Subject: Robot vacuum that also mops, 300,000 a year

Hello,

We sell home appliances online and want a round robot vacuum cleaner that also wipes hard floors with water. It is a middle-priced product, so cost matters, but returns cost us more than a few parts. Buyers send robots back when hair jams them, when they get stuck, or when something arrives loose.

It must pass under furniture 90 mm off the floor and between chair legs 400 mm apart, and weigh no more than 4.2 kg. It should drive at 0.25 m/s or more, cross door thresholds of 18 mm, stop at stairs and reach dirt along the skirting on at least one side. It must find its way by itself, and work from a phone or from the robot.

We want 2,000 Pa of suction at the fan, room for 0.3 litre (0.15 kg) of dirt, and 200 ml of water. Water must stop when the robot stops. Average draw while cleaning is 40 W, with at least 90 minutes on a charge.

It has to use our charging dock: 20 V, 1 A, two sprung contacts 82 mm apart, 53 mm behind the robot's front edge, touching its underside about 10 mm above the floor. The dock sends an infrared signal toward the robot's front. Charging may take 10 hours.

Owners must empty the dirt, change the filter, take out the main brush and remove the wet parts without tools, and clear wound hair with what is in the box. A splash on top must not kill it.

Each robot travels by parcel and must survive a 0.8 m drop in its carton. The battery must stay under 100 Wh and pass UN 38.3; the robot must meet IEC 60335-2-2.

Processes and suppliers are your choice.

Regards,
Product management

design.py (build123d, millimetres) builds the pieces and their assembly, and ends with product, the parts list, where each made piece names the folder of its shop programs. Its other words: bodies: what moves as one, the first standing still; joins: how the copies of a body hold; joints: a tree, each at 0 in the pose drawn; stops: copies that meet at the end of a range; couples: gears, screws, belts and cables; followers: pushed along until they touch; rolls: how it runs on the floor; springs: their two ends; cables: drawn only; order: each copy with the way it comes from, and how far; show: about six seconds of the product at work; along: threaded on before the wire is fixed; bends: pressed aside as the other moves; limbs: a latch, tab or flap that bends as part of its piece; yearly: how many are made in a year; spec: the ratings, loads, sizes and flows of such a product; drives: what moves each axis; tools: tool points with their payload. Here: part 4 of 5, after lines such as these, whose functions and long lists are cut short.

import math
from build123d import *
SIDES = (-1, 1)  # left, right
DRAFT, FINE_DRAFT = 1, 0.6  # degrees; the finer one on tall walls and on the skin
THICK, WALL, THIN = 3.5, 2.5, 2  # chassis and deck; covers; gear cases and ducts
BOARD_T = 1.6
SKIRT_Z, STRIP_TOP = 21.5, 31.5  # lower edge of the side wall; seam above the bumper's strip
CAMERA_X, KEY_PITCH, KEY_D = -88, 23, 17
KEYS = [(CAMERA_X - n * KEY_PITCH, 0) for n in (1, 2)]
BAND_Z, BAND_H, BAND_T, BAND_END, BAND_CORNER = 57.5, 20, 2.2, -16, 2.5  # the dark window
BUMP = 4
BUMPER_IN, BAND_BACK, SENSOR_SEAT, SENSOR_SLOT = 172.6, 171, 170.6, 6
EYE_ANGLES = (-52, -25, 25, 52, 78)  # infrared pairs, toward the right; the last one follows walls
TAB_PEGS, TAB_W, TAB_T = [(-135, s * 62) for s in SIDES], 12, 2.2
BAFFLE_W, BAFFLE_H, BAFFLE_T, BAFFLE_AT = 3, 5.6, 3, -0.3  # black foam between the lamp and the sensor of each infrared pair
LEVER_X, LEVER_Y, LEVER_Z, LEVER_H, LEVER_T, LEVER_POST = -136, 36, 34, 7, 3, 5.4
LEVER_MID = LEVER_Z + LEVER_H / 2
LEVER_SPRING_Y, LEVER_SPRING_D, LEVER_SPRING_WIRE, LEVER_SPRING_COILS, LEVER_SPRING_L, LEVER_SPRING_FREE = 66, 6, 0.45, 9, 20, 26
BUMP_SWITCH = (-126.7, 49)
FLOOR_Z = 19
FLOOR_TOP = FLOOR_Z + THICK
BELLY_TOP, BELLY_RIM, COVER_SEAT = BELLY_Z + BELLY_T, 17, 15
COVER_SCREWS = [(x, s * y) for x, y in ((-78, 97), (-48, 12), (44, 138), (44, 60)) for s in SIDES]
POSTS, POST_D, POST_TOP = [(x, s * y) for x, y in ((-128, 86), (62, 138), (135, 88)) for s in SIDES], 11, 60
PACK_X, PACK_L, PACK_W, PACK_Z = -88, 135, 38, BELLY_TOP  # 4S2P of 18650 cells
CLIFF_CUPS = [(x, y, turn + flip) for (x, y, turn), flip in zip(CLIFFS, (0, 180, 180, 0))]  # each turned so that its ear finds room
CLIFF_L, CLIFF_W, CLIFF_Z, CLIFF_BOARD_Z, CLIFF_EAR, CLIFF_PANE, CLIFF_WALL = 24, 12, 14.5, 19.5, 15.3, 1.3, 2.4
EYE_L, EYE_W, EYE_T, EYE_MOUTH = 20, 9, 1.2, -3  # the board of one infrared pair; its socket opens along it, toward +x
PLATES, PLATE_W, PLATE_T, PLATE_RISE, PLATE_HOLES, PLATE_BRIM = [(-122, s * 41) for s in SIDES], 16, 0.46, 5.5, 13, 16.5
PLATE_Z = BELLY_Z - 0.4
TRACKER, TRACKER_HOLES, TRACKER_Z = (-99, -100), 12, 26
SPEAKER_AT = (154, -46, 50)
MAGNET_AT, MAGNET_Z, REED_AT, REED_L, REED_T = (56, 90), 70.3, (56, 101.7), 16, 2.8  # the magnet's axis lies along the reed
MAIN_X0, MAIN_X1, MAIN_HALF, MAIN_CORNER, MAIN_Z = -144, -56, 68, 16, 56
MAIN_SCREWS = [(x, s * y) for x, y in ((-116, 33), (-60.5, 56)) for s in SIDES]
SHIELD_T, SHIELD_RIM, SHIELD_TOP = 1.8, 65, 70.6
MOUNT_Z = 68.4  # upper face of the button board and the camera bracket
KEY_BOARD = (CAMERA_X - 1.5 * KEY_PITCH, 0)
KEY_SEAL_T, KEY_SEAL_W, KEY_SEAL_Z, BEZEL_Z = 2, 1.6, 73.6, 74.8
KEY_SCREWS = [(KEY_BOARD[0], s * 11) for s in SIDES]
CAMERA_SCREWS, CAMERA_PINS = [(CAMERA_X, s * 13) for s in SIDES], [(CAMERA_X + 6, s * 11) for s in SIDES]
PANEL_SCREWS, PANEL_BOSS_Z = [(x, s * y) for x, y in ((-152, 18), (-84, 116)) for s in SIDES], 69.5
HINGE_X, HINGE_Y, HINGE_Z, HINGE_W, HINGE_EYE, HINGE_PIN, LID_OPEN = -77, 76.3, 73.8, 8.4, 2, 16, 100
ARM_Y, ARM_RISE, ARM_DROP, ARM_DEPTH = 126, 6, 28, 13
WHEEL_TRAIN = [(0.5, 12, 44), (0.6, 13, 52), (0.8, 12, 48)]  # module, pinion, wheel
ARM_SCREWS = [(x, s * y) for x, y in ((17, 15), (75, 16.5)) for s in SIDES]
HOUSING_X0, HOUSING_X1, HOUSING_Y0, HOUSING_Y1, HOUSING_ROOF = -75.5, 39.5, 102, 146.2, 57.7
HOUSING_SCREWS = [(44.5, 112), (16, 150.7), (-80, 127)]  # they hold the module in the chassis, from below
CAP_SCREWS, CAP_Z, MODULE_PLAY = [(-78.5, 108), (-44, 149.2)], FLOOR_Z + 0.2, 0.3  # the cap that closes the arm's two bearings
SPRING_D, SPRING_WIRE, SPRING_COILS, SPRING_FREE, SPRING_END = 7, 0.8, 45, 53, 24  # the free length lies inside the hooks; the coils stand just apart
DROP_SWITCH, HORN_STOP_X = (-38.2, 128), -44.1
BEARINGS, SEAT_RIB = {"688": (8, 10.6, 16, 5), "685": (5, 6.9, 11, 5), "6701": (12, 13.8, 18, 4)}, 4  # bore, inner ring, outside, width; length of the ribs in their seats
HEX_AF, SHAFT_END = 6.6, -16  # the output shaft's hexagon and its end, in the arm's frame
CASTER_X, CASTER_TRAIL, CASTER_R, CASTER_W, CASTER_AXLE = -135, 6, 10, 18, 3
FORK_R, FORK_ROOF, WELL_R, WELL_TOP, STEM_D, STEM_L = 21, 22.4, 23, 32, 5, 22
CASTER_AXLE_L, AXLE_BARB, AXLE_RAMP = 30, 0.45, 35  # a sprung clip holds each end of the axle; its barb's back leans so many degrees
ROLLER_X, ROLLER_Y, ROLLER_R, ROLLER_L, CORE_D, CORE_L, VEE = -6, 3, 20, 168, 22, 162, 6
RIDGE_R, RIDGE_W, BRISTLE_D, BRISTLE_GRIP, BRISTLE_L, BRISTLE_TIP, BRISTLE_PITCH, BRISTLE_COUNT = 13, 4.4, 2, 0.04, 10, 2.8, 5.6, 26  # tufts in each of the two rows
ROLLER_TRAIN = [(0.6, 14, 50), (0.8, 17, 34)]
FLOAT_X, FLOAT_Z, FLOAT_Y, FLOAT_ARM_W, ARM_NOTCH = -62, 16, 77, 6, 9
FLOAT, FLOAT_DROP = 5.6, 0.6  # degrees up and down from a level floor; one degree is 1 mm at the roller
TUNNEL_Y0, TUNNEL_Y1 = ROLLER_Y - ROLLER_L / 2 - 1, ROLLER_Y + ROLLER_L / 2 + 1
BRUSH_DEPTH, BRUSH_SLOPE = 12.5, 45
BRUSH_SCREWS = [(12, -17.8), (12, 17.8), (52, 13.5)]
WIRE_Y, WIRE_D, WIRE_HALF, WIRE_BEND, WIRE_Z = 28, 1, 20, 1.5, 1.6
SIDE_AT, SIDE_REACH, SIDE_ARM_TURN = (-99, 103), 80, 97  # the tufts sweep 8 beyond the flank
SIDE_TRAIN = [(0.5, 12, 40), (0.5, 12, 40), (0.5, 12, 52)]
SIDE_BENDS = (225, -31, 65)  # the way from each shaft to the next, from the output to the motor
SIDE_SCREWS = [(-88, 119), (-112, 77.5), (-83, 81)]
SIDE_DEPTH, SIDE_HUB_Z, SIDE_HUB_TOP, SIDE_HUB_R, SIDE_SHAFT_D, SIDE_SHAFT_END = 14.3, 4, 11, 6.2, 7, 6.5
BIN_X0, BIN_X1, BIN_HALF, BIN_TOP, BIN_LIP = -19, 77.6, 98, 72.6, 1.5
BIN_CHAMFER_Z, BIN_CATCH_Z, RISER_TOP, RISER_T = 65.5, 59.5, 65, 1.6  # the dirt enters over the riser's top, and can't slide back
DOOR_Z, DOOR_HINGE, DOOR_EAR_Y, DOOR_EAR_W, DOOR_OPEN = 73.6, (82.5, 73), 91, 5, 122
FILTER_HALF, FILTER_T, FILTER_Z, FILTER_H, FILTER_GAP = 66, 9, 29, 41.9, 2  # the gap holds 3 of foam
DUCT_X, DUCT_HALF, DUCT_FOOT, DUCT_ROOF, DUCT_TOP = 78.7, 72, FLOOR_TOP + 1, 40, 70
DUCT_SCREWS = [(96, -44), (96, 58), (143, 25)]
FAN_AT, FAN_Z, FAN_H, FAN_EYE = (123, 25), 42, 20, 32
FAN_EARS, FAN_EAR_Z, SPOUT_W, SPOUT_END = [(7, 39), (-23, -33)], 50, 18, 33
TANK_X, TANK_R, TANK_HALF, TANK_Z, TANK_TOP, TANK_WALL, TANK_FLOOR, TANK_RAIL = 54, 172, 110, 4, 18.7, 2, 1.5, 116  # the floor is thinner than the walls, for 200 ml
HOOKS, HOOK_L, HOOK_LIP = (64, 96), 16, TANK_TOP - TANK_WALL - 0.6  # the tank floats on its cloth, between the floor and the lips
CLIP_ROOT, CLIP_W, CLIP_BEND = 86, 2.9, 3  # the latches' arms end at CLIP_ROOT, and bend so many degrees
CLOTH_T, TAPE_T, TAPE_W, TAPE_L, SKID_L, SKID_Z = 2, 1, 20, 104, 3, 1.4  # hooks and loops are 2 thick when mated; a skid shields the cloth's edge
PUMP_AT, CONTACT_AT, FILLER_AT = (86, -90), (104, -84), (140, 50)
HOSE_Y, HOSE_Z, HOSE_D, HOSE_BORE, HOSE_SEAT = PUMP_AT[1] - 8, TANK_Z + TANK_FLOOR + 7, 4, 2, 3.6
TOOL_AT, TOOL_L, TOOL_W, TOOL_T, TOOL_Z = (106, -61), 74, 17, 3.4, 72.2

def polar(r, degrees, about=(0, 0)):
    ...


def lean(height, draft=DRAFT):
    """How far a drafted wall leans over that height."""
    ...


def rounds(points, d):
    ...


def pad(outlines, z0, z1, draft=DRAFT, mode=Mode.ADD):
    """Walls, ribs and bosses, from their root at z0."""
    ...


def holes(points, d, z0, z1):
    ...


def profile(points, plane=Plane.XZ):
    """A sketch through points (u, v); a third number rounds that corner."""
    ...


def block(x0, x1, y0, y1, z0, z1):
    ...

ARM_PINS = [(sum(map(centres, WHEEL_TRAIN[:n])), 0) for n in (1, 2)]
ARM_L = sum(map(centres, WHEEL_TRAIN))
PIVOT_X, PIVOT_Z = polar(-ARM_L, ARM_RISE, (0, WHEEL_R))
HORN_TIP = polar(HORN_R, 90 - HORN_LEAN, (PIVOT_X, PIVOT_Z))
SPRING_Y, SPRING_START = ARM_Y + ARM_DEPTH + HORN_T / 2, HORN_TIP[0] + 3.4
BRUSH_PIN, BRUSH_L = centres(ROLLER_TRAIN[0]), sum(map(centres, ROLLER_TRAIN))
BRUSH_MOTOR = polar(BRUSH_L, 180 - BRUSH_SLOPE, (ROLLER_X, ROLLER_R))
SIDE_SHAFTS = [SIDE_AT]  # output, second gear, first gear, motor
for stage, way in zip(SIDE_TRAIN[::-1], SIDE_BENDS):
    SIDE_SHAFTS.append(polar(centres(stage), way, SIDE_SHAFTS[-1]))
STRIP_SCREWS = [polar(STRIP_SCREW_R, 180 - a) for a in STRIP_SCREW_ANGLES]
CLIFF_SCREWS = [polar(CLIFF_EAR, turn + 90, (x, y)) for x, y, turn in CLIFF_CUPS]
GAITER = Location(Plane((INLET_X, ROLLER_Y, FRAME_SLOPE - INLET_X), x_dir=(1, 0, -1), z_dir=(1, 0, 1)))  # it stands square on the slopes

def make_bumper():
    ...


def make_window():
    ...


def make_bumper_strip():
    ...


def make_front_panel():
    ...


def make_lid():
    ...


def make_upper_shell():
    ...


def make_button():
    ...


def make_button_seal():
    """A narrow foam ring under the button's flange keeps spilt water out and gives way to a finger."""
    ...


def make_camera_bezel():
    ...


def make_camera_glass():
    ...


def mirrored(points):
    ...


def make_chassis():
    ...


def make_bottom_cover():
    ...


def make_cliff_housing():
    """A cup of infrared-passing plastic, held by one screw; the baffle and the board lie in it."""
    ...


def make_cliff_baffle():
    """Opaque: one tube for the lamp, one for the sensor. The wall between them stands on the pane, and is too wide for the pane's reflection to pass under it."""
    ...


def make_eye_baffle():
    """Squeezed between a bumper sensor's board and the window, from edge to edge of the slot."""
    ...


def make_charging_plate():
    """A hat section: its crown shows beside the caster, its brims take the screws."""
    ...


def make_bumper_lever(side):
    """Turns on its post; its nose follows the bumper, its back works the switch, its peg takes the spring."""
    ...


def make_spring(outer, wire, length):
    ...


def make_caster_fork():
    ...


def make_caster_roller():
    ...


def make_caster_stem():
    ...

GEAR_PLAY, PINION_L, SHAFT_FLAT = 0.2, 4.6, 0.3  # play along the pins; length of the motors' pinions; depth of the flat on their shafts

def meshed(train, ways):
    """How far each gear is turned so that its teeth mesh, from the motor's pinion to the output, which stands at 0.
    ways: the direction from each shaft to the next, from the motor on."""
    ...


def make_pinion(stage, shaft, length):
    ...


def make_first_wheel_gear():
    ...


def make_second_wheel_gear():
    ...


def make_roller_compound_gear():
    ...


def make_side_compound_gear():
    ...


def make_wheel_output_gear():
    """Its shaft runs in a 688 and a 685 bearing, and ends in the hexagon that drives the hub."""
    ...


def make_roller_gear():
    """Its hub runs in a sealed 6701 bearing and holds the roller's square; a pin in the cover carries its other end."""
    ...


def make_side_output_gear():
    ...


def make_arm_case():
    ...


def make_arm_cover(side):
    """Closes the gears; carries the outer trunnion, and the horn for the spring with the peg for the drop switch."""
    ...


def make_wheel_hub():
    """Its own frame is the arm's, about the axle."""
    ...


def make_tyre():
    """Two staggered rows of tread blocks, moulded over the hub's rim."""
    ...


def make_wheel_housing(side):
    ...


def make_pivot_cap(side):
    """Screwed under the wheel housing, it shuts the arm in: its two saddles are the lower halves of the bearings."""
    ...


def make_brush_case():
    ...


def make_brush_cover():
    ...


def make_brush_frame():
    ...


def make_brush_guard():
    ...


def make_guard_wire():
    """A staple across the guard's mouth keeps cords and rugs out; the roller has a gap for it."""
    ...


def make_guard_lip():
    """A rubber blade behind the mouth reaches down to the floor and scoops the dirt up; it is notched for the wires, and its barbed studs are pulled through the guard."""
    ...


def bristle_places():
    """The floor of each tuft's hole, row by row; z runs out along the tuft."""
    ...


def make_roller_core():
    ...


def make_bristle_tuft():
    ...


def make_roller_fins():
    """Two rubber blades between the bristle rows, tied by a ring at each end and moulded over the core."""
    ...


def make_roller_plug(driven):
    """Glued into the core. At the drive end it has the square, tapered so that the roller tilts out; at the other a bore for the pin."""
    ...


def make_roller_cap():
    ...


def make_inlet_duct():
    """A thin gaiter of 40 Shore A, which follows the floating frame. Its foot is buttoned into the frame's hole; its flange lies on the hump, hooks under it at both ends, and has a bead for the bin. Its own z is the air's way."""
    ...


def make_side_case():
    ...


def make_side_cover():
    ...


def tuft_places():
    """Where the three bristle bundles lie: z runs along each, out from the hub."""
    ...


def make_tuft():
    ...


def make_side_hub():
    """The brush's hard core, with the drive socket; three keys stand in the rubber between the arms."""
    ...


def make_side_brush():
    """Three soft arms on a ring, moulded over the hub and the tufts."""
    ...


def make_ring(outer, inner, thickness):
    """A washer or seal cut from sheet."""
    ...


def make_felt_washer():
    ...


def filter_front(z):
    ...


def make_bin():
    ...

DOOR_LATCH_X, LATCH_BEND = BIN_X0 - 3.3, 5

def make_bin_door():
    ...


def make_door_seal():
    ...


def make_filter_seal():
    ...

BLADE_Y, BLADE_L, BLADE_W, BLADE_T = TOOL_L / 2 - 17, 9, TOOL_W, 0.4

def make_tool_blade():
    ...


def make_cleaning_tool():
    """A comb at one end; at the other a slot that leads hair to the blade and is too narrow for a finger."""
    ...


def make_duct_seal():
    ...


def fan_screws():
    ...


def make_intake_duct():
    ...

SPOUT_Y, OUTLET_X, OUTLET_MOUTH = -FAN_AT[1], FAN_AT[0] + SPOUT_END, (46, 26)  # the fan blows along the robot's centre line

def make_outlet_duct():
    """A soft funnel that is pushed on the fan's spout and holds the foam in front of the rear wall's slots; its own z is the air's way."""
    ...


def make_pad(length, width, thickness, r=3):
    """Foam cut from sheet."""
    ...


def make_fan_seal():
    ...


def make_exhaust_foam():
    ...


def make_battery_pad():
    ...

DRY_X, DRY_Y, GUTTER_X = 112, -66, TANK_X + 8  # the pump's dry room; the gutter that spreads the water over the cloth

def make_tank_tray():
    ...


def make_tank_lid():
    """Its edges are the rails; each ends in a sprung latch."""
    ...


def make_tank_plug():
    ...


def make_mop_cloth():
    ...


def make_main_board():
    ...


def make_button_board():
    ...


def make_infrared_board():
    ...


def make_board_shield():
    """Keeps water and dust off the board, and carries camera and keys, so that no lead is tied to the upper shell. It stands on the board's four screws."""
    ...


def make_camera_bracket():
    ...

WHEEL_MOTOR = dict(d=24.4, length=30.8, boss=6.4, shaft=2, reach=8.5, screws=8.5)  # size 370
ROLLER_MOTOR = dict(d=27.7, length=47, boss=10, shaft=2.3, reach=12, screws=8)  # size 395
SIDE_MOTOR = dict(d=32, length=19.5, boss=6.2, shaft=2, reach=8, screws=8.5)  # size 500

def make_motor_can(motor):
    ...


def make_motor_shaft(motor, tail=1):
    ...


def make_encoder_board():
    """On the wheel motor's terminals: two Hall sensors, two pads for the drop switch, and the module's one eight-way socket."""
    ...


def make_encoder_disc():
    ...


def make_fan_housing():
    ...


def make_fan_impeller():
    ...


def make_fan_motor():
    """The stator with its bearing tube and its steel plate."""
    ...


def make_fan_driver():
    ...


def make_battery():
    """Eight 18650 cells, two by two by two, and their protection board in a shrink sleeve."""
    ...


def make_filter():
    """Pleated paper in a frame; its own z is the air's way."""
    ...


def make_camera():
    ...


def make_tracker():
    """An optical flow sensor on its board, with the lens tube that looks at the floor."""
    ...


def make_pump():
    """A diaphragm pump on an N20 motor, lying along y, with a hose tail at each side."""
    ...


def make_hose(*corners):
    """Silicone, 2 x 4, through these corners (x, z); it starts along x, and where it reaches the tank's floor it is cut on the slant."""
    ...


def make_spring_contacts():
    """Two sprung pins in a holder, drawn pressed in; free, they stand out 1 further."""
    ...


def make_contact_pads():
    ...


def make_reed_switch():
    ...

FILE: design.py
# Subminiature microswitch 13 x 6: it lies on z = 0, its lever at +y, hinged at -x
SWITCH_L, SWITCH_H, SWITCH_T, SWITCH_PITCH, SWITCH_HOLE, SWITCH_FOOT = 12.8, 6.5, 5.8, 6.5, 2, 1.5
SWITCH_HINGE, SWITCH_REACH, SWITCH_LIFT, SWITCH_WIDE, SWITCH_PLUNGER, SWITCH_SWING = (-5.4, 5.3), 10.8, 12.5, 3.2, -1.5, 10.5


def make_switch_case():
    top = SWITCH_H - SWITCH_FOOT
    with BuildPart() as case:
        add(block(-SWITCH_L / 2, SWITCH_L / 2, -SWITCH_FOOT, top, 0, SWITCH_T))
        chamfer(case.edges().filter_by(Axis.Z), 0.4)
        holes([(s * SWITCH_PITCH / 2, 0) for s in SIDES], SWITCH_HOLE, 0, SWITCH_T)
        with Locations((SWITCH_PLUNGER, top - 1.4, SWITCH_T / 2)):
            Box(2.5, 2.8, 1.7, mode=Mode.SUBTRACT)
        with Locations((*SWITCH_HINGE, SWITCH_T / 2)):
            Cylinder(0.65, SWITCH_WIDE + 0.2, mode=Mode.SUBTRACT)
        with Locations(*[(x, -SWITCH_FOOT - 1.75, SWITCH_T / 2) for x in (-5.08, 0, 5.08)]):
            Box(0.5, 3.5, 1.2)  # terminals
    return case.part


def make_switch_lever():
    under, foot = (SWITCH_PLUNGER - SWITCH_HINGE[0]) * math.tan(math.radians(SWITCH_LIFT)) + SWITCH_HINGE[1] - 0.1, SWITCH_H - SWITCH_FOOT - 1
    with BuildPart() as lever:
        with Locations(Location((*SWITCH_HINGE, SWITCH_T / 2), (0, 0, SWITCH_LIFT))):
            Cylinder(0.6, SWITCH_WIDE)
            with Locations((SWITCH_REACH / 2, 0, 0)):
                Box(SWITCH_REACH, 0.3, SWITCH_WIDE)
        with Locations(Location((SWITCH_PLUNGER, (under + foot) / 2, SWITCH_T / 2), (90, 0, 0))):
            Cylinder(0.8, under - foot)
    return lever.part


def make_tact_body():
    """Tactile switch 6 x 6 x 5, surface mount."""
    with BuildPart() as body:
        add(block(-3, 3, -3, 3, 0, 3.5))
        holes([(0, 0)], 3.7, 2.2, 3.5)
        add([block(s * 2.9, s * 4.5, t * 1.9, t * 2.6, 0, 0.3) for s in SIDES for t in SIDES])
    return body.part


def make_tact_plunger():
    with BuildPart() as plunger:
        pad(rounds([(0, 0)], 3.5), 2.7, 5, 0)
    return plunger.part


SPEAKER_D = 28


def make_speaker():
    """Its rim lies on z = 0 and the sound goes to +z."""
    r = SPEAKER_D / 2
    with BuildPart() as speaker:
        revolve(profile([(0, -5), (6.75, -5, 0.5), (6.75, -3.1), (11.4, -3.1), (11.7, -1.1), (r, -1.1), (r, 0), (r - 2, 0), (r - 2, -0.4), (r - 4.5, -0.4), (4.9, -1.8), (2.5, -0.9), (0, -0.6)]), Axis.Z)
    return speaker.part


def make_tapping_screw(d, length):
    head, high = round(1.9 * d, 1), 0.83 * d
    with BuildPart() as screw:
        revolve(profile([(0, -length), (0.1 * d, -length), (d / 2, 0.8 * d - length), (d / 2, 0), (head / 2, 0), (head / 2, 0.58 * high), (head / 3, high), (0, high)]), Axis.Z)
        cross_recess(d, high)
    return screw.part


def make_pan_screw(length):
    """ISO 7045, M2.5, set with thread locker."""
    with BuildPart() as screw:
        revolve(profile([(0, -length), (0.95, -length), (1.25, 0.3 - length), (1.25, 0), (2.5, 0), (2.5, 0.94), (1.45, 2.1), (0, 2.1)]), Axis.Z)
        cross_recess(2.5, 2.1)
    return screw.part


def cross_recess(d, top):
    with Locations((0, 0, top)):
        Box(d, 0.2 * d, d, mode=Mode.SUBTRACT)
        Box(0.2 * d, d, d, mode=Mode.SUBTRACT)


def make_pin(d, length):
    """ISO 2338."""
    with BuildPart() as pin:
        pad(rounds([(0, 0)], d), 0, length, 0)
        chamfer(pin.edges().filter_by(GeomType.CIRCLE), d / 10)
    return pin.part


def make_grooved_pin(d, length, z0, z1):
    """ISO 8742 or 8745: from z0 to z1 three ridges bite into the plastic; the smooth rest is the journal."""
    with BuildPart() as pin:
        add(make_pin(d, length))
        pad(rounds([polar(d / 2 - 0.125, a) for a in (0, 120, 240)], 0.4), z0, z1, 0)
    return pin.part


def make_inner_ring(name):
    bore, ring, _, width = BEARINGS[name]
    return make_ring(ring, bore, width)


def make_outer_ring(name):
    _, ring, outside, width = BEARINGS[name]
    with BuildPart() as outer:  # with its shields
        revolve(profile([(ring / 2 + 0.05, 0.3), (outside / 2 - 1, 0.3), (outside / 2 - 1, 0), (outside / 2, 0), (outside / 2, width), (outside / 2 - 1, width), (outside / 2 - 1, width - 0.3), (ring / 2 + 0.05, width - 0.3)]), Axis.Z)
    return outer.part


def make_bush():
    """Sintered bronze, 3 x 6 x 4."""
    with BuildPart() as bush:
        add(make_ring(6, 3.02, 4))
        chamfer(bush.edges().filter_by(GeomType.CIRCLE), 0.2)
    return bush.part


def make_magnet():
    with BuildPart() as magnet:
        pad(rounds([(0, 0)], 6), 0, 3, 0)
        chamfer(magnet.edges().filter_by(GeomType.CIRCLE), 0.15)
    return magnet.part


# ---- Where the pieces stand

FLIP = Rot(180, 0, 0)
AFT = Location(Plane((0, 0, 0), x_dir=(0, 1, 0), z_dir=(1, 0, 0)))  # a piece's z points to the rear, its y up


def at(points, z, turn=Location()):
    return [Pos(x, y, z) * turn for x, y in points]


def along_y(x, y, z, way=1, slope=0):
    """A piece's z points along y, that way; its x points to the rear and rises by slope."""
    return Location(Plane((x, y, z), x_dir=(math.cos(math.radians(slope)), 0, math.sin(math.radians(slope))), z_dir=(0, way, 0)))


def switch_place(x, y, z, side):
    """A microswitch lying with its underside at z: its lever faces forward, the lever's tip points outboard."""
    return Location(Plane((x, side * y, z + SWITCH_T * (side < 0)), x_dir=(0, side, 0), z_dir=(0, 0, side)))


ARMS = [along_y(PIVOT_X, s * ARM_Y, PIVOT_Z, s, ARM_RISE) for s in SIDES]
AXLES = [arm * Pos(ARM_L, 0) for arm in ARMS]
WHEEL_TURNS = meshed(WHEEL_TRAIN, (0, 0, 0))
BRUSH_BOX = along_y(BRUSH_MOTOR[0], TUNNEL_Y0 - THIN, BRUSH_MOTOR[1], -1, -BRUSH_SLOPE)
ROLLER_TURNS = meshed(ROLLER_TRAIN, (0, 0))
ROLLER = along_y(ROLLER_X, ROLLER_Y, ROLLER_R, -1, -BRUSH_SLOPE)
CAP = along_y(ROLLER_X, TUNNEL_Y1 + 1.1, ROLLER_R)
SIDE_TURNS = meshed(SIDE_TRAIN, [way + 180 for way in SIDE_BENDS[::-1]])
SIDE_FLOOR, SIDE_TOP = FLOOR_TOP + THIN, FLOOR_TOP + SIDE_DEPTH + THIN
SIDE_DRIVE = Pos(*SIDE_SHAFTS[3], SIDE_TOP) * Rot(0, 0, SIDE_BENDS[2]) * FLIP
DROP_SWITCHES = [switch_place(*DROP_SWITCH, HOUSING_ROOF + THIN, s) for s in SIDES]
BUMP_SWITCHES = [switch_place(*BUMP_SWITCH, LEVER_MID - SWITCH_T / 2, s) for s in SIDES]
CLIFF_PLACES = [Pos(x, y) * Rot(0, 0, turn) for x, y, turn in CLIFF_CUPS]
CLIFF_EYES = [place * Pos(0, 0, CLIFF_BOARD_Z + EYE_T) * Rot(0, 0, 90) * FLIP for place in CLIFF_PLACES]
EYES = [Rot(0, 0, -a) * Pos(EYE_T - SENSOR_SEAT, 0, BAND_Z) * Rot(0, 0, 180) * AFT * Rot(0, 0, 180 * (a < 0)) for a in EYE_ANGLES]  # each socket faces the middle
FAN = Pos(*FAN_AT, FAN_Z)
OUTLET = Pos(OUTLET_X, 0, FAN_Z + FAN_H / 2) * AFT
SPEAKER = Pos(SPEAKER_AT[0] + lean(SPEAKER_AT[2] - FLOOR_TOP), *SPEAKER_AT[1:]) * Rot(0, DRAFT, 0) * AFT
FILTER = Pos(filter_front(FILTER_Z), 0, FILTER_Z + 0.08) * Rot(0, DRAFT, 0) * AFT
SEAL_Z = (FILTER_Z + BIN_TOP - 3) / 2
FILTER_SEAL = Pos(DUCT_X + lean(SEAL_Z - DUCT_FOOT), 0, SEAL_Z) * Rot(0, DRAFT, 0) * AFT * Pos(0, 0, -3)
HOOK_TAPES = [*mirrored([(GUTTER_X - 1 + TAPE_W / 2, TAPE_L / 2 + 0.5)]), (145, 0)]  # two hold the leading edge from corner to corner, just behind the outlets
SPRING_L = round(SPRING_END - SPRING_START, 1)

if __name__ == "__main__":
    screw, small_screw, motor_screw = make_tapping_screw(2.6, 8), make_tapping_screw(2.2, 6.5), make_pan_screw(5)
    arm_case, hub, tyre, motor_pinion = make_arm_case(), make_wheel_hub(), make_tyre(), make_pinion(WHEEL_TRAIN[0], WHEEL_MOTOR["shaft"], PINION_L)
    first_gear, second_gear, output_gear, side_gear = make_first_wheel_gear(), make_second_wheel_gear(), make_wheel_output_gear(), make_side_compound_gear()
    washer, filter_seal, cliff_baffle, eye_baffle = make_ring(7, 3.2, 0.5), make_filter_seal(), make_cliff_baffle(), make_eye_baffle()
    wheel_motor, wheel_rotor, encoder, disc = make_motor_can(WHEEL_MOTOR), make_motor_shaft(WHEEL_MOTOR, 6.6), make_encoder_board(), make_encoder_disc()
    switch_case, switch_lever, infrared, cliff_housing = make_switch_case(), make_switch_lever(), make_infrared_board(), make_cliff_housing()
    button, plate, bristles, tuft, wire, tape = make_button(), make_charging_plate(), make_bristle_tuft(), make_tuft(), make_guard_wire(), make_pad(TAPE_W, TAPE_L, TAPE_T, 2)
    assembly = Compound(children=[
        Pos() * make_chassis(),  # Chassis-1
        Pos() * make_bottom_cover(),  # Bottom cover-1
        *[place * screw for place in at(COVER_SCREWS, COVER_SEAT - 2.4, FLIP) + at(TAB_PEGS, SKIRT_Z - 2.65, FLIP)],  # Cover screw
        Pos() * make_upper_shell(),  # Upper shell-1
        *[place * screw for place in at(POSTS, POST_TOP - WALL, FLIP)],  # Shell screw
        Pos() * make_front_panel(),  # Front panel-1
        *[place * screw for place in at(PANEL_SCREWS, PANEL_BOSS_Z - THIN, FLIP)],  # Panel screw
        Pos() * make_lid(),  # Lid-1
        *[along_y(HINGE_X, s * HINGE_Y - HINGE_PIN / 2, HINGE_Z) * make_grooved_pin(2, HINGE_PIN, 5, 11) for s in SIDES],  # Lid pin
        *[place * button for place in at(KEYS, 0)],  # Button
        *[place * make_button_seal() for place in at(KEYS, KEY_SEAL_Z)],  # Button seal
        Pos(*KEY_BOARD, MOUNT_Z - BOARD_T) * make_button_board(),  # Button board-1
        *[place * make_tact_body() for place in at(KEYS, MOUNT_Z)],  # Key switch
        *[place * make_tact_plunger() for place in at(KEYS, MOUNT_Z)],  # Key plunger
        *[place * small_screw for place in at(KEY_SCREWS + CAMERA_SCREWS, MOUNT_Z)],  # Tray screw
        Pos(CAMERA_X, 0) * make_camera_bezel(),  # Camera bezel-1
        Pos(CAMERA_X, 0) * make_camera_glass(),  # Camera glass-1
        Pos() * make_camera_bracket(),  # Camera bracket-1
        Pos(CAMERA_X, 0, MOUNT_Z) * make_camera(),  # Camera-1
        Pos() * make_bumper(),  # Bumper-1
        Pos() * make_window(),  # Window-1
        Pos() * make_bumper_strip(),  # Bumper strip-1
        *[place * small_screw for place in at(STRIP_SCREWS, STRIP_TOP - THIN, FLIP)],  # Strip screw
        *[place * infrared for place in EYES + CLIFF_EYES],  # Infrared board
        *[place * Pos(BAFFLE_AT, 0, EYE_T) * eye_baffle for place in EYES],  # Eye baffle
        *[place * cliff_housing for place in CLIFF_PLACES],  # Cliff housing
        *[place * cliff_baffle for place in CLIFF_PLACES],  # Cliff baffle
        *[place * small_screw for place in at(CLIFF_SCREWS, FLOOR_TOP + THIN)],  # Cliff screw
        Pos(LEVER_X, -LEVER_Y, LEVER_Z) * make_bumper_lever(-1),  # Left lever-1
        Pos(LEVER_X, LEVER_Y, LEVER_Z) * make_bumper_lever(1),  # Right lever-1
        *[place * washer for place in at(mirrored([(LEVER_X, LEVER_Y)]), LEVER_Z + LEVER_H + 0.2)],  # Lever washer
        *[place * screw for place in at(mirrored([(LEVER_X, LEVER_Y)]), LEVER_Z + LEVER_H + 0.7)],  # Lever screw
        *[place * make_spring(LEVER_SPRING_D, LEVER_SPRING_WIRE, LEVER_SPRING_L) for place in at(mirrored([(LEVER_X + LEVER_T / 2, LEVER_SPRING_Y)]), LEVER_MID, AFT)],  # Bumper spring
        *[place * switch_case for place in BUMP_SWITCHES],  # Bump switch
        *[place * switch_lever for place in BUMP_SWITCHES],  # Bump switch lever
        *[arm * arm_case for arm in ARMS],  # Arm case
        ARMS[0] * make_arm_cover(-1),  # Left arm cover-1
        ARMS[1] * make_arm_cover(1),  # Right arm cover-1
        *[arm * place * small_screw for arm in ARMS for place in at(ARM_SCREWS, ARM_DEPTH + THIN)],  # Arm screw
        *[arm * wheel_motor for arm in ARMS],  # Wheel motor
        *[arm * Rot(0, 0, WHEEL_TURNS[0]) * wheel_rotor for arm in ARMS],  # Wheel motor shaft
        *[arm * encoder for arm in ARMS],  # Encoder board
        *[arm * disc for arm in ARMS],  # Encoder disc
        *[arm * Pos(0, s * WHEEL_MOTOR["screws"], THIN) * motor_screw for arm in ARMS for s in SIDES],  # Wheel motor screw
        *[arm * Pos(0, 0, 3.6) * Rot(0, 0, WHEEL_TURNS[0]) * motor_pinion for arm in ARMS],  # Motor pinion
        *[arm * Pos(*ARM_PINS[0]) * make_pin(2, 16) for arm in ARMS],  # First gear pin
        *[arm * Pos(*ARM_PINS[1]) * make_pin(3, 16) for arm in ARMS],  # Second gear pin
        *[arm * Pos(*ARM_PINS[0]) * Rot(0, 0, WHEEL_TURNS[1]) * first_gear for arm in ARMS],  # First wheel gear
        *[arm * Pos(*ARM_PINS[1]) * Rot(0, 0, WHEEL_TURNS[2]) * second_gear for arm in ARMS],  # Second wheel gear
        *[axle * output_gear for axle in AXLES],  # Wheel output gear
        *[axle * Pos(0, 0, -7) * make_outer_ring("688") for axle in AXLES],  # Wheel bearing outer
        *[axle * Pos(0, 0, -7) * make_inner_ring("688") for axle in AXLES],  # Wheel bearing inner
        *[axle * Pos(0, 0, 8.2) * make_outer_ring("685") for axle in AXLES],  # Cover bearing outer
        *[axle * Pos(0, 0, 8.2) * make_inner_ring("685") for axle in AXLES],  # Cover bearing inner
        *[axle * hub for axle in AXLES],  # Wheel hub
        *[axle * tyre for axle in AXLES],  # Tyre
        *[axle * Pos(0, 0, SHAFT_END - THIN) * FLIP * screw for axle in AXLES],  # Hub screw
        Pos() * make_wheel_housing(-1),  # Left wheel housing-1
        Pos() * make_wheel_housing(1),  # Right wheel housing-1
        Pos() * make_pivot_cap(-1),  # Left pivot cap-1
        Pos() * make_pivot_cap(1),  # Right pivot cap-1
        *[place * small_screw for place in at(mirrored(CAP_SCREWS), FLOOR_TOP - THIN, FLIP)],  # Cap screw
        *[place * screw for place in at(mirrored(HOUSING_SCREWS), FLOOR_TOP, FLIP)],  # Housing screw
        *[place * make_spring(SPRING_D, SPRING_WIRE, SPRING_L) for place in at(mirrored([(SPRING_START, SPRING_Y)]), HORN_TIP[1], AFT)],  # Wheel spring
        *[place * switch_case for place in DROP_SWITCHES],  # Drop switch
        *[place * switch_lever for place in DROP_SWITCHES],  # Drop switch lever
        *[Pos(x, s * (y - SWITCH_PITCH / 2), z + SWITCH_T) * make_tapping_screw(1.7, 10) for x, y, z in ((*DROP_SWITCH, HOUSING_ROOF + THIN), (*BUMP_SWITCH, LEVER_MID - SWITCH_T / 2)) for s in SIDES],  # Switch screw
        Pos(CASTER_X, 0) * make_caster_fork(),  # Caster fork-1
        Pos(CASTER_X, 0, FORK_ROOF - 0.1) * make_caster_stem(),  # Caster stem-1
        along_y(CASTER_X + CASTER_TRAIL, 0, CASTER_R) * make_caster_roller(),  # Caster roller-1
        along_y(CASTER_X + CASTER_TRAIL, -CASTER_AXLE_L / 2, CASTER_R) * make_pin(CASTER_AXLE, CASTER_AXLE_L),  # Caster axle-1
        Pos() * make_brush_frame(),  # Brush frame-1
        *[along_y(FLOAT_X, s * FLOAT_Y - 6, FLOAT_Z) * make_grooved_pin(3, 12, 4, 8) for s in SIDES],  # Frame pin
        BRUSH_BOX * make_brush_case(),  # Brush gear case-1
        BRUSH_BOX * make_brush_cover(),  # Brush gear cover-1
        *[BRUSH_BOX * place * small_screw for place in at(BRUSH_SCREWS, BRUSH_DEPTH + THIN) + at(BRUSH_SCREWS[:2], -THIN - 0.1, FLIP)],  # Brush screw
        BRUSH_BOX * make_motor_can(ROLLER_MOTOR),  # Roller motor-1
        BRUSH_BOX * Rot(0, 0, ROLLER_TURNS[0]) * make_motor_shaft(ROLLER_MOTOR),  # Roller motor shaft-1
        *[BRUSH_BOX * Pos(0, s * ROLLER_MOTOR["screws"], THIN) * motor_screw for s in SIDES],  # Roller motor screw
        BRUSH_BOX * Pos(0, 0, 7.4) * Rot(0, 0, ROLLER_TURNS[0]) * make_pinion(ROLLER_TRAIN[0], ROLLER_MOTOR["shaft"], PINION_L),  # Roller pinion-1
        BRUSH_BOX * Pos(BRUSH_PIN, 0, 0.2) * make_pin(3, 14),  # Brush gear pin-1
        BRUSH_BOX * Pos(BRUSH_PIN, 0) * Rot(0, 0, ROLLER_TURNS[1]) * make_roller_compound_gear(),  # Roller compound gear-1
        BRUSH_BOX * Pos(BRUSH_L, 0) * make_roller_gear(),  # Roller gear-1
        BRUSH_BOX * Pos(BRUSH_L, 0) * make_outer_ring("6701"),  # Roller bearing outer-1
        BRUSH_BOX * Pos(BRUSH_L, 0) * make_inner_ring("6701"),  # Roller bearing inner-1
        BRUSH_BOX * Pos(BRUSH_L, 0, BRUSH_DEPTH + THIN - 7.5) * make_pin(3, 8),  # Roller gear pin-1
        ROLLER * make_roller_core(),  # Roller core-1
        ROLLER * make_roller_fins(),  # Roller fins-1
        *[ROLLER * place * bristles for place in bristle_places()],  # Bristle tuft
        ROLLER * Pos(0, 0, CORE_L / 2) * make_roller_plug(True),  # Drive plug-1
        ROLLER * FLIP * Pos(0, 0, CORE_L / 2) * make_roller_plug(False),  # Idle plug-1
        ROLLER * FLIP * Pos(0, 0, CORE_L / 2 - 5.5) * make_grooved_pin(3, 16, 0.6, 8),  # Roller pin-1
        CAP * make_roller_cap(),  # Roller cap-1
        CAP * make_bush(),  # Roller bush-1
        Pos() * make_brush_guard(),  # Brush guard-1
        Pos(ROLLER_X, ROLLER_Y) * make_guard_lip(),  # Guard lip-1
        *[Pos(ROLLER_X, ROLLER_Y + s * WIRE_Y) * wire for s in SIDES],  # Guard wire
        GAITER * make_inlet_duct(),  # Inlet duct-1
        Pos() * make_side_case(),  # Side gear case-1
        Pos() * make_side_cover(),  # Side gear cover-1
        *[place * small_screw for place in at(SIDE_SCREWS, SIDE_TOP) + at(SIDE_SCREWS, FLOOR_TOP - THIN, FLIP)],  # Side gearbox screw
        SIDE_DRIVE * make_motor_can(SIDE_MOTOR),  # Side motor-1
        SIDE_DRIVE * Rot(0, 0, SIDE_BENDS[2] - SIDE_TURNS[0]) * make_motor_shaft(SIDE_MOTOR),  # Side motor shaft-1
        *[SIDE_DRIVE * Pos(0, s * SIDE_MOTOR["screws"], THIN) * motor_screw for s in SIDES],  # Side motor screw
        Pos(*SIDE_SHAFTS[3], SIDE_FLOOR + 6.8) * Rot(0, 0, SIDE_TURNS[0]) * motor_pinion,  # Motor pinion-3
        *[place * make_pin(2, 14) for place in at(SIDE_SHAFTS[2:0:-1], FLOOR_TOP + 0.1)],  # Side gear pin
        Pos(*SIDE_SHAFTS[2], SIDE_FLOOR + 3.6) * Rot(0, 0, SIDE_TURNS[1]) * side_gear,  # Side compound gear-1
        Pos(*SIDE_SHAFTS[1], SIDE_FLOOR + GEAR_PLAY) * Rot(0, 0, SIDE_TURNS[2]) * side_gear,  # Side compound gear-2
        Pos(*SIDE_AT) * make_side_output_gear(),  # Side output gear-1
        Pos(*SIDE_AT, SIDE_HUB_TOP) * make_felt_washer(),  # Felt washer-1
        Pos(*SIDE_AT) * make_side_hub(),  # Side brush hub-1
        Pos(*SIDE_AT) * make_side_brush(),  # Side brush-1
        *[Pos(*SIDE_AT) * place * tuft for place in tuft_places()],  # Tuft
        Pos(*SIDE_AT, SIDE_SHAFT_END - 0.5) * washer,  # Side brush washer-1
        Pos(*SIDE_AT, SIDE_SHAFT_END - 0.5) * FLIP * small_screw,  # Side brush screw-1
        Pos() * make_bin(),  # Bin-1
        Pos() * make_bin_door(),  # Bin door-1
        *[along_y(DOOR_HINGE[0], s * (DOOR_EAR_Y + DOOR_EAR_W), DOOR_HINGE[1], -s) * make_grooved_pin(2, 10, 0.4, 4.8) for s in SIDES],  # Door pin
        Pos(0, 0, DOOR_Z - 1.5) * make_door_seal(),  # Door seal-1
        Pos(MAGNET_AT[0] - 1.5, MAGNET_AT[1], MAGNET_Z) * AFT * make_magnet(),  # Bin magnet-1
        Pos(*TOOL_AT, TOOL_Z) * make_cleaning_tool(),  # Cleaning tool-1
        Pos(TOOL_AT[0], TOOL_AT[1] + BLADE_Y, TOOL_Z + TOOL_T / 2) * make_tool_blade(),  # Tool blade-1
        Pos(*REED_AT, MAGNET_Z) * make_reed_switch(),  # Reed switch-1
        FILTER * make_filter(),  # Filter-1
        Pos() * make_intake_duct(),  # Intake duct-1
        *[place * screw for place in at(DUCT_SCREWS, FLOOR_TOP + 0.1, FLIP)],  # Duct screw

        *[place * filter_seal for place in (FILTER_SEAL, FILTER * Pos(0, FILTER_H / 2, FILTER_T))],  # Filter seal
        Pos(0, 0, DUCT_FOOT - 1.5) * make_duct_seal(),  # Duct seal-1
        Pos(*FAN_AT, DUCT_ROOF) * make_fan_seal(),  # Fan seal-1
        FAN * make_fan_housing(),  # Fan housing-1
        FAN * make_fan_impeller(),  # Fan impeller-1
        FAN * make_fan_motor(),  # Fan motor-1
        FAN * make_fan_driver(),  # Fan driver-1
        *[place * screw for place in at(fan_screws(), FAN_EAR_Z + WALL)],  # Fan screw
        OUTLET * make_outlet_duct(),  # Outlet duct-1
        OUTLET * Pos(0, 0, 8.6) * make_exhaust_foam(),  # Exhaust foam-1
        SPEAKER * make_speaker(),  # Speaker-1
        Pos(PACK_X, 0, PACK_Z) * make_battery(),  # Battery-1
        Pos(PACK_X - 5, 0, PACK_Z + PACK_W) * make_battery_pad(),  # Battery pad-1
        *[place * plate for place in at(PLATES, PLATE_Z)],  # Charging plate
        *[Pos(x, y + t * PLATE_HOLES, PLATE_Z + PLATE_RISE) * FLIP * small_screw for x, y in PLATES for t in SIDES],  # Plate screw
        Pos(*TRACKER, TRACKER_Z) * make_tracker(),  # Floor tracker-1
        *[Pos(TRACKER[0] + t * TRACKER_HOLES, TRACKER[1], TRACKER_Z + BOARD_T) * small_screw for t in SIDES],  # Tracker screw
        Pos(0, 0, MAIN_Z) * make_main_board(),  # Main board-1
        Pos() * make_board_shield(),  # Board shield-1
        *[place * make_tapping_screw(2.6, 10) for place in at(MAIN_SCREWS, MAIN_Z + BOARD_T + SHIELD_T)],  # Board screw
        Pos(*CONTACT_AT, FLOOR_Z) * make_spring_contacts(),  # Spring contacts-1
        Pos() * make_tank_tray(),  # Tank tray-1
        Pos() * make_tank_lid(),  # Tank lid-1
        Pos(*FILLER_AT, TANK_TOP - 0.1) * make_tank_plug(),  # Tank plug-1
        Pos(*PUMP_AT, TANK_Z + TANK_FLOOR) * make_pump(),  # Pump-1
        Pos(0, HOSE_Y) * make_hose((PUMP_AT[0] + 6.2, HOSE_Z), (DRY_X + 6, HOSE_Z), polar(16, -35, (DRY_X + 6, HOSE_Z))),  # Inlet hose-1
        Pos(0, HOSE_Y) * make_hose((GUTTER_X - 2, HOSE_Z), (PUMP_AT[0] - 6.2, HOSE_Z)),  # Outlet hose-1
        Pos(*CONTACT_AT, TANK_TOP) * make_contact_pads(),  # Contact pads-1
        *[place * tape for place in at(HOOK_TAPES, TANK_Z - TAPE_T)],  # Hook tape
        *[place * tape for place in at(HOOK_TAPES, TANK_Z - 2 * TAPE_T)],  # Loop tape
        Pos(0, 0, TANK_Z - 2 * TAPE_T - CLOTH_T) * make_mop_cloth(),  # Mop cloth-1
    ])


# ---- The product

def copies(name, *numbers):
    return [f"{name}-{n}" for n in numbers]


def ones(*names):
    return [f"{name}-1" for name in names]


def made(material, finish, *names, folder=None, **more):
    return {name: {"folder": folder or name.lower().replace(" ", "_"), "material": material, "finish": finish, **more} for name in names}


def bought(what, *names, **more):
    return {name: {"bought": what, **more} for name in names}


def motor(what, name, sizes, grams):
    threads = [{"male": False, "d": 2.5, "pitch": 0.45, "from": [0, s * sizes["screws"], 0], "to": [0, s * sizes["screws"], -5]} for s in SIDES]
    return bought(what, name, material="steel", finish="zinc steel", grams=grams, threads=threads) | bought(what, f"{name} shaft", material="steel", finish="steel", grams=round(0.006 * sizes["shaft"] ** 2 * (sizes["length"] + sizes["reach"]), 1))


def point(place, x=0, y=0, z=0):
    return [round(v, 2) for v in (place * Pos(x, y, z)).position]


def hinge(name, on, moves, at, axis, limits=None, **more):
    return {"name": name, "type": "hinge", "on": on, "moves": moves, "at": list(at), "axis": list(axis), **({"range": list(limits)} if limits else {}), **more}


def slide(name, on, moves, at, axis, travel, **more):
    return {"name": name, "type": "slide", "on": on, "moves": moves, "at": list(at), "axis": list(axis), "range": [0, travel], **more}


def gearing(train, joints, gears):
    """Couples from the output back to the motor; joints and gears are listed from the motor on."""
    return [{"follows": joints[k], "drive": joints[k + 1], "ratio": round(-wheel / pinion, 4), "between": gears[k:k + 2]} for k, (_, pinion, wheel) in enumerate(train)][::-1]


def put(names, way=None, travel=30, **more):
    return {"put": [names] if isinstance(names, str) else names, **({"from": list(way), "travel": travel} if way else {}), **more}


def group(name, *steps):
    return {"group": name, "steps": list(steps)}


UP, DOWN, FORE, REAR, LEFT, RIGHT = (0, 0, 1), (0, 0, -1), (-1, 0, 0), (1, 0, 0), (0, -1, 0), (0, 1, 0)
HANDS = [(1, -1, "left"), (2, 1, "right")]  # copy number, side, name
WHITE, GREY, DARK, NATURAL, CLEAR = "white plastic", "light grey plastic", "black plastic", "#efe9d6 plastic", "clear"
WHEEL_MOTOR_NAME, FAN_NAME = "brushed DC motor 370, 12 V, 6000 rpm, knurled shaft, with Hall encoder", "brushless DC motor with centrifugal blower and driver, 14.4 V 25 W, 18000 rpm, 2500 Pa"
SWITCH_NAME, TACT_NAME, TAPE_NAME = "lever microswitch 12.8 x 6.5 x 5.8, 3 A", "tactile switch 6 x 6 x 5, surface mount, 1.6 N", "hook and loop tape 20 x 104 x 2, the hooks moulded and self-adhesive"
PIN, HOSE = dict(material="stainless steel 303", finish="stainless steel"), dict(material="silicone", finish=CLEAR, tube=HOSE_D)

PIECES = {
    **made("PC-ABS V0", WHITE, "Chassis", "Bottom cover"),
    **made("ABS", WHITE, "Upper shell", "Front panel", "Lid", "Bumper", "Bumper strip"),
    **made("PC", "#222222 plastic", "Window", "Cliff housing", "Camera bezel", "Camera bracket"),
    **made("ABS", DARK, "Cliff baffle"),
    **made("PC", "#eeeeee plastic", "Button"),
    **made("PC V0", "#dfe4ea plastic", "Board shield"),
    **made("ABS", GREY, "Arm case", "Left arm cover", "Right arm cover", "Left wheel housing", "Right wheel housing", "Wheel hub", "Brush frame", "Brush gear cover",
           "Brush guard", "Roller core", "Drive plug", "Idle plug", "Roller cap", "Side gear cover", "Side brush hub", "Intake duct", "Cleaning tool"),
    **made("ABS", CLEAR, "Bin", "Bin door", "Tank tray", "Tank lid"),
    **made("acetal (POM)", NATURAL, "Motor pinion", "Roller pinion", "Second wheel gear", "Roller gear", "Side compound gear", "Side output gear", "Left lever", "Right lever", "Left pivot cap", "Right pivot cap", "Caster fork"),
    **made("PA6", NATURAL, "First wheel gear", "Wheel output gear", "Roller compound gear"),
    **made("PA6", DARK, "Caster roller"),
    **made("PA6", GREY, "Brush gear case", "Side gear case"),
    **made("TPE", "dark grey rubber", "Tyre", "Outlet duct"),
    **made("TPE", "light grey rubber", "Roller fins", "Side brush"),
    **made("rubber EPDM", "black rubber", "Guard lip"),
    **made("silicone", "light grey rubber", "Tank plug", "Inlet duct"),
    **made("foam", "black foam", "Door seal", "Filter seal", "Duct seal", "Fan seal", "Exhaust foam", "Battery pad", "Button seal", "Eye baffle"),
    **made("felt", "grey felt", "Felt washer"),
    **made("fabric", "light grey fabric", "Mop cloth"),
    **made("brass C260", "nickel", "Charging plate"),
    **made("cold-heading steel C10C", "nickel", "Caster stem"),
    **made("stainless steel 304", "stainless steel", "Guard wire"),
    **made("spring steel", "steel", "Wheel spring", "Bumper spring"),
    **made("FR4", "black plastic", "Main board", "Button board"),
    **made("FR4", "green plastic", "Infrared board"),
    **bought("TAPPING 2.6x8", "Cover screw", "Shell screw", "Panel screw", "Lever screw", "Hub screw", "Housing screw", "Duct screw", "Fan screw"),
    **bought("TAPPING 2.6x10", "Board screw"), **bought("TAPPING 1.7x10", "Switch screw"),
    **bought("TAPPING 2.2x6.5", "Tray screw", "Strip screw", "Arm screw", "Brush screw", "Side gearbox screw", "Side brush screw", "Plate screw", "Tracker screw", "Cliff screw", "Cap screw"),
    **bought("ISO7045 M2.5x5", "Wheel motor screw", "Roller motor screw", "Side motor screw"),
    **bought("ISO7089 M3", "Lever washer", "Side brush washer"),
    **bought("ISO2338 2x14", "Side gear pin"), **bought("ISO2338 2x16", "First gear pin"), **bought("ISO2338 3x8", "Roller gear pin"),
    **bought("ISO2338 3x14", "Brush gear pin"), **bought("ISO2338 3x16", "Second gear pin"), **bought("ISO2338 3x30", "Caster axle"),
    **bought("grooved pin 2 x 16, centre grooves, ISO 8742", "Lid pin", grams=0.4, **PIN), **bought("grooved pin 3 x 12, centre grooves, ISO 8742", "Frame pin", grams=0.7, **PIN),
    **bought("grooved pin 2 x 10, half-length grooves, ISO 8745", "Door pin", grams=0.25, **PIN), **bought("grooved pin 3 x 16, half-length grooves, ISO 8745", "Roller pin", grams=0.9, **PIN),
    **bought("BEARING 688", "Wheel bearing outer", "Wheel bearing inner"), **bought("BEARING 685", "Cover bearing outer", "Cover bearing inner"),
    **bought("sealed ball bearing 6701-2RS, 12 x 18 x 4", "Roller bearing outer", "Roller bearing inner", material="steel", finish="steel", grams=1.5),
    **bought("sintered bronze bush 3 x 6 x 4", "Roller bush", material="sintered bronze", finish="bronze", grams=0.6),
    **bought("razor blade segment 17 x 9 x 0.4", "Tool blade", material="stainless steel 420", finish="stainless steel", grams=0.3),
    **bought("MAGNET 6x3", "Bin magnet"),
    **motor(WHEEL_MOTOR_NAME, "Wheel motor", WHEEL_MOTOR, 54),
    **bought(WHEEL_MOTOR_NAME, "Encoder board", material="FR4", finish="green plastic", grams=2.5),
    **bought(WHEEL_MOTOR_NAME, "Encoder disc", material="ferrite", finish=DARK, grams=1.4),
    **motor("brushed DC motor 395, 12 V, 9500 rpm, knurled shaft", "Roller motor", ROLLER_MOTOR, 98),
    **motor("flat brushed DC motor 500, 12 V, 8500 rpm, knurled shaft", "Side motor", SIDE_MOTOR, 45),
    **bought(FAN_NAME, "Fan housing", material="PBT", finish=DARK, grams=35), **bought(FAN_NAME, "Fan impeller", material="PBT", finish=GREY, grams=35),
    **bought(FAN_NAME, "Fan motor", material="steel", finish="zinc steel", grams=50), **bought(FAN_NAME, "Fan driver", material="FR4", finish="green plastic", grams=10),
    **bought("lithium-ion battery, 4S2P of 18650 cells, 14.4 V, 5200 mAh, with 10 A protection board, thermistor and JST VH plug", "Battery", material="PVC", finish="blue plastic", grams=410),
    **bought("miniature diaphragm water pump 5 V 0.6 W", "Pump", material="PBT", finish=DARK, grams=15),
    **bought("silicone hose 2 x 4, 40 long", "Inlet hose", grams=0.4, **HOSE), **bought("silicone hose 2 x 4, 20 long", "Outlet hose", grams=0.2, **HOSE),
    **bought("pleated filter cartridge 132 x 42 x 9, class E11, with mesh screen", "Filter", material="ABS", finish=WHITE, grams=16),
    **bought("wide-angle camera module 10 x 10, 2.8 V 0.2 W, with 14-way flat cable", "Camera", material="PC", finish=DARK, grams=1),
    **bought("cover glass 14 x 0.5", "Camera glass", material="glass", finish=CLEAR, grams=0.2),
    **bought("optical flow sensor module 3.3 V 0.1 W, with lens", "Floor tracker", material="PC", finish=DARK, grams=4),
    **bought("voice speaker 28 x 5, 8 ohm, 1 W", "Speaker", material="steel", finish="zinc steel", grams=5),
    **bought("moulded reed switch 16 x 2.8, 0.5 A", "Reed switch", material="PBT", finish=DARK, grams=0.3),
    **bought("two-way spring pin connector, 1 A", "Spring contacts", material="PBT", finish=DARK, grams=0.6),
    **bought("two-way target for spring pins, 1 A", "Contact pads", material="PBT", finish=DARK, grams=0.3),
    **bought(SWITCH_NAME, "Bump switch", "Drop switch", material="pbt", finish=DARK, grams=0.5),
    **bought(SWITCH_NAME, "Bump switch lever", "Drop switch lever", material="stainless steel 301", finish="stainless steel", grams=0.1),
    **bought(TACT_NAME, "Key switch", material="pa6", finish=DARK, grams=0.25), **bought(TACT_NAME, "Key plunger", material="pom", finish=GREY, grams=0.03),
    **bought("nylon bristle tuft 2 x 10, with its anchor staple", "Bristle tuft", material="PA6", finish="light grey plastic", grams=0.03),
    **bought("nylon bristle bundle 2.4 x 56", "Tuft", material="PA6", finish=WHITE, grams=0.3),
    **bought(TAPE_NAME, "Hook tape", "Loop tape", material="PA6", finish=WHITE, grams=1),
}

BRISTLES = copies("Bristle tuft", *range(1, 2 * BRISTLE_COUNT + 1))
BODIES = {
    "body": [],
    "bumper": ones("Bumper", "Window", "Bumper strip") + copies("Strip screw", *range(1, 7)) + copies("Infrared board", *range(1, 6)) + copies("Eye baffle", *range(1, 6)),
    "lid": ["Lid-1", *copies("Lid pin", 1, 2)],
    "caster": ones("Caster fork", "Caster axle"), "caster roller": ["Caster roller-1"],
    "brush frame": ones("Brush frame", "Brush gear case", "Brush gear cover", "Roller motor", "Brush gear pin", "Roller gear pin", "Roller bearing outer", "Roller cap", "Roller bush", "Brush guard", "Guard lip")
    + copies("Frame pin", 1, 2) + copies("Brush screw", *range(1, 6)) + copies("Roller motor screw", 1, 2) + copies("Guard wire", 1, 2),
    "roller rotor": ones("Roller motor shaft", "Roller pinion"), "roller gear": ["Roller compound gear-1"],
    "roller": ones("Roller gear", "Roller bearing inner", "Roller core", "Roller fins", "Drive plug", "Idle plug", "Roller pin") + BRISTLES,
    "side rotor": ["Side motor shaft-1", "Motor pinion-3"], "side first gear": ["Side compound gear-1"], "side second gear": ["Side compound gear-2"],
    "side brush": ones("Side output gear", "Side brush hub", "Side brush", "Side brush washer", "Side brush screw") + copies("Tuft", 1, 2, 3),
    "fan": ["Fan impeller-1"],
    "bin": ones("Bin", "Filter") + ["Filter seal-2"] + copies("Door pin", 1, 2), "bin door": ones("Bin door", "Door seal", "Bin magnet"),
    "tank": ones("Tank tray", "Tank lid", "Tank plug", "Pump", "Inlet hose", "Outlet hose", "Contact pads", "Mop cloth") + copies("Hook tape", 1, 2, 3) + copies("Loop tape", 1, 2, 3),
}
JOINS = [
    ["Window-1", "Bumper-1", "glue"], *[[board, "Bumper-1", "glue"] for board in copies("Infrared board", *range(1, 6))],
    *[[f"Eye baffle-{n}", f"Infrared board-{n}", "glue"] for n in range(1, 6)], *[[f"Infrared board-{n + 5}", f"Cliff housing-{n}", "glue"] for n in range(1, 5)],
    ["Camera glass-1", "Camera bezel-1", "glue"], ["Camera bezel-1", "Upper shell-1", "glue"], ["Camera-1", "Camera bracket-1", "glue"], ["Reed switch-1", "Chassis-1", "glue"],
    ["Caster stem-1", "Chassis-1", "press"], ["Caster axle-1", "Caster fork-1", "snap"],
    ["Roller pinion-1", "Roller motor shaft-1", "press"], ["Brush gear pin-1", "Brush gear case-1", "press"], ["Roller gear pin-1", "Brush gear cover-1", "press"],
    ["Roller bearing outer-1", "Brush gear case-1", "press"], ["Roller bearing inner-1", "Roller gear-1", "press"], *[[tuft, "Roller core-1", "press"] for tuft in BRISTLES],
    ["Roller fins-1", "Roller core-1", "overmould"], ["Drive plug-1", "Roller core-1", "glue"], ["Idle plug-1", "Roller core-1", "glue"], ["Roller pin-1", "Idle plug-1", "press"],
    ["Roller bush-1", "Roller cap-1", "press"], ["Brush guard-1", "Brush frame-1", "snap"], ["Guard lip-1", "Brush guard-1", "snap"], ["Inlet duct-1", "Chassis-1", "snap"],
    ["Motor pinion-3", "Side motor shaft-1", "press"], *[["Side brush-1", insert, "overmould"] for insert in ["Side brush hub-1", *copies("Tuft", 1, 2, 3)]], ["Felt washer-1", "Side gear case-1", "glue"],
    ["Door seal-1", "Bin door-1", "glue"], ["Bin magnet-1", "Bin door-1", "glue"], ["Filter seal-2", "Filter-1", "glue"], ["Filter-1", "Bin-1", "rests"],
    ["Cleaning tool-1", "Tool blade-1", "overmould"], ["Cleaning tool-1", "Upper shell-1", "rests"],
    ["Filter seal-1", "Intake duct-1", "glue"], ["Duct seal-1", "Intake duct-1", "glue"], ["Fan seal-1", "Intake duct-1", "glue"], ["Outlet duct-1", "Fan housing-1", "press"], ["Exhaust foam-1", "Outlet duct-1", "press"],
    ["Speaker-1", "Chassis-1", "glue"], ["Battery pad-1", "Battery-1", "glue"], ["Spring contacts-1", "Chassis-1", "glue"],
    ["Tank lid-1", "Tank tray-1", "weld"], ["Tank plug-1", "Tank lid-1", "press"], ["Pump-1", "Tank tray-1", "glue"], ["Contact pads-1", "Tank lid-1", "glue"],
    ["Inlet hose-1", "Pump-1", "press"], ["Outlet hose-1", "Pump-1", "press"],
    *[pair for n in (1, 2, 3) for pair in ([f"Hook tape-{n}", "Tank tray-1", "glue"], [f"Loop tape-{n}", "Mop cloth-1", "sew"])],
]
JOINTS = [
    slide("bumper", "body", "bumper", (*TAB_PEGS[0][:1], 0, SKIRT_Z), REAR, BUMP, holds_by="load"),
    hinge("lid", "body", "lid", (HINGE_X, 0, HINGE_Z), LEFT, (0, LID_OPEN), holds_by="hand"),
    hinge("caster swivel", "body", "caster", (CASTER_X, 0, FORK_ROOF), UP, holds_by="load"),
    hinge("caster roller", "caster", "caster roller", (CASTER_X + CASTER_TRAIL, 0, CASTER_R), LEFT),
    hinge("brush float", "body", "brush frame", (FLOAT_X, 0, FLOAT_Z), LEFT, (-FLOAT_DROP, FLOAT), holds_by="load", lifted=True),
    hinge("roller", "brush frame", "roller", point(ROLLER), LEFT),
    hinge("roller gear", "brush frame", "roller gear", point(BRUSH_BOX, BRUSH_PIN), LEFT),
    hinge("roller rotor", "brush frame", "roller rotor", point(BRUSH_BOX), LEFT),
    *[hinge(name, "body", name, (*shaft, SIDE_FLOOR), UP) for name, shaft in zip(("side brush", "side second gear", "side first gear", "side rotor"), SIDE_SHAFTS)],
    hinge("fan", "body", "fan", point(FAN), UP),
    slide("bin", "body", "bin", (BIN_X1 / 2, 0, FLOOR_TOP), UP, 60, comes_out=True, holds_by=["Filter seal-1", "Bin-1"], after={"lid": LID_OPEN}),
    hinge("bin door", "bin", "bin door", (DOOR_HINGE[0], 0, DOOR_HINGE[1]), RIGHT, (0, DOOR_OPEN), holds_by="hand", after={"lid": LID_OPEN, "door latch": LATCH_BEND}),
    slide("tank", "body", "tank", (HOOKS[0], 0, TANK_TOP), REAR, 60, comes_out=True, after={"left tank latch": CLIP_BEND, "right tank latch": CLIP_BEND}),
]
LIMBS = [{"name": "door latch", "of": "Bin door-1", "box": [[DOOR_LATCH_X - 2, -6.5, BIN_CATCH_Z - 3], [DOOR_LATCH_X + 1.5, 6.5, DOOR_Z - 0.1]], "at": [DOOR_LATCH_X - 0.7, 0, DOOR_Z], "axis": list(RIGHT), "range": [0, LATCH_BEND]}]
STOPS = [
    *[{"joint": "bumper", "at": end, "between": ["Bumper strip-1", "Chassis-1"]} for end in (0, BUMP)],
    {"joint": "lid", "at": 0, "between": ["Lid-1", "Upper shell-1"]}, {"joint": "lid", "at": LID_OPEN, "between": ["Lid-1", "Upper shell-1"]},
    {"joint": "brush float", "at": -FLOAT_DROP, "between": ["Brush frame-1", "Bottom cover-1"]}, {"joint": "brush float", "at": FLOAT, "between": ["Brush frame-1", "Chassis-1"]},
    {"joint": "bin", "at": 0, "between": ["Bin-1", "Chassis-1"]}, {"joint": "tank", "at": 0, "between": ["Tank lid-1", "Chassis-1"]},
]
COUPLES = gearing(ROLLER_TRAIN, ("roller rotor", "roller gear", "roller"), ones("Roller pinion", "Roller compound gear", "Roller gear"))
COUPLES += gearing(SIDE_TRAIN, ("side rotor", "side first gear", "side second gear", "side brush"), ["Motor pinion-3", *copies("Side compound gear", 1, 2), "Side output gear-1"])
DRIVES = [  # N m and degrees a second, after the gears
    {"joint": "roller", "by": ones("Roller motor", "Roller motor shaft"), "rated": 0.045, "peak": 0.25, "speed": 1200 * 6},
    {"joint": "side brush", "by": ones("Side motor", "Side motor shaft"), "rated": 0.03, "peak": 0.25, "speed": 160 * 6},
    {"joint": "fan", "by": ones("Fan motor", "Fan impeller"), "rated": 0.01, "peak": 0.02, "speed": 18000 * 6},
]
FOLLOWERS, SPRINGS = [], []
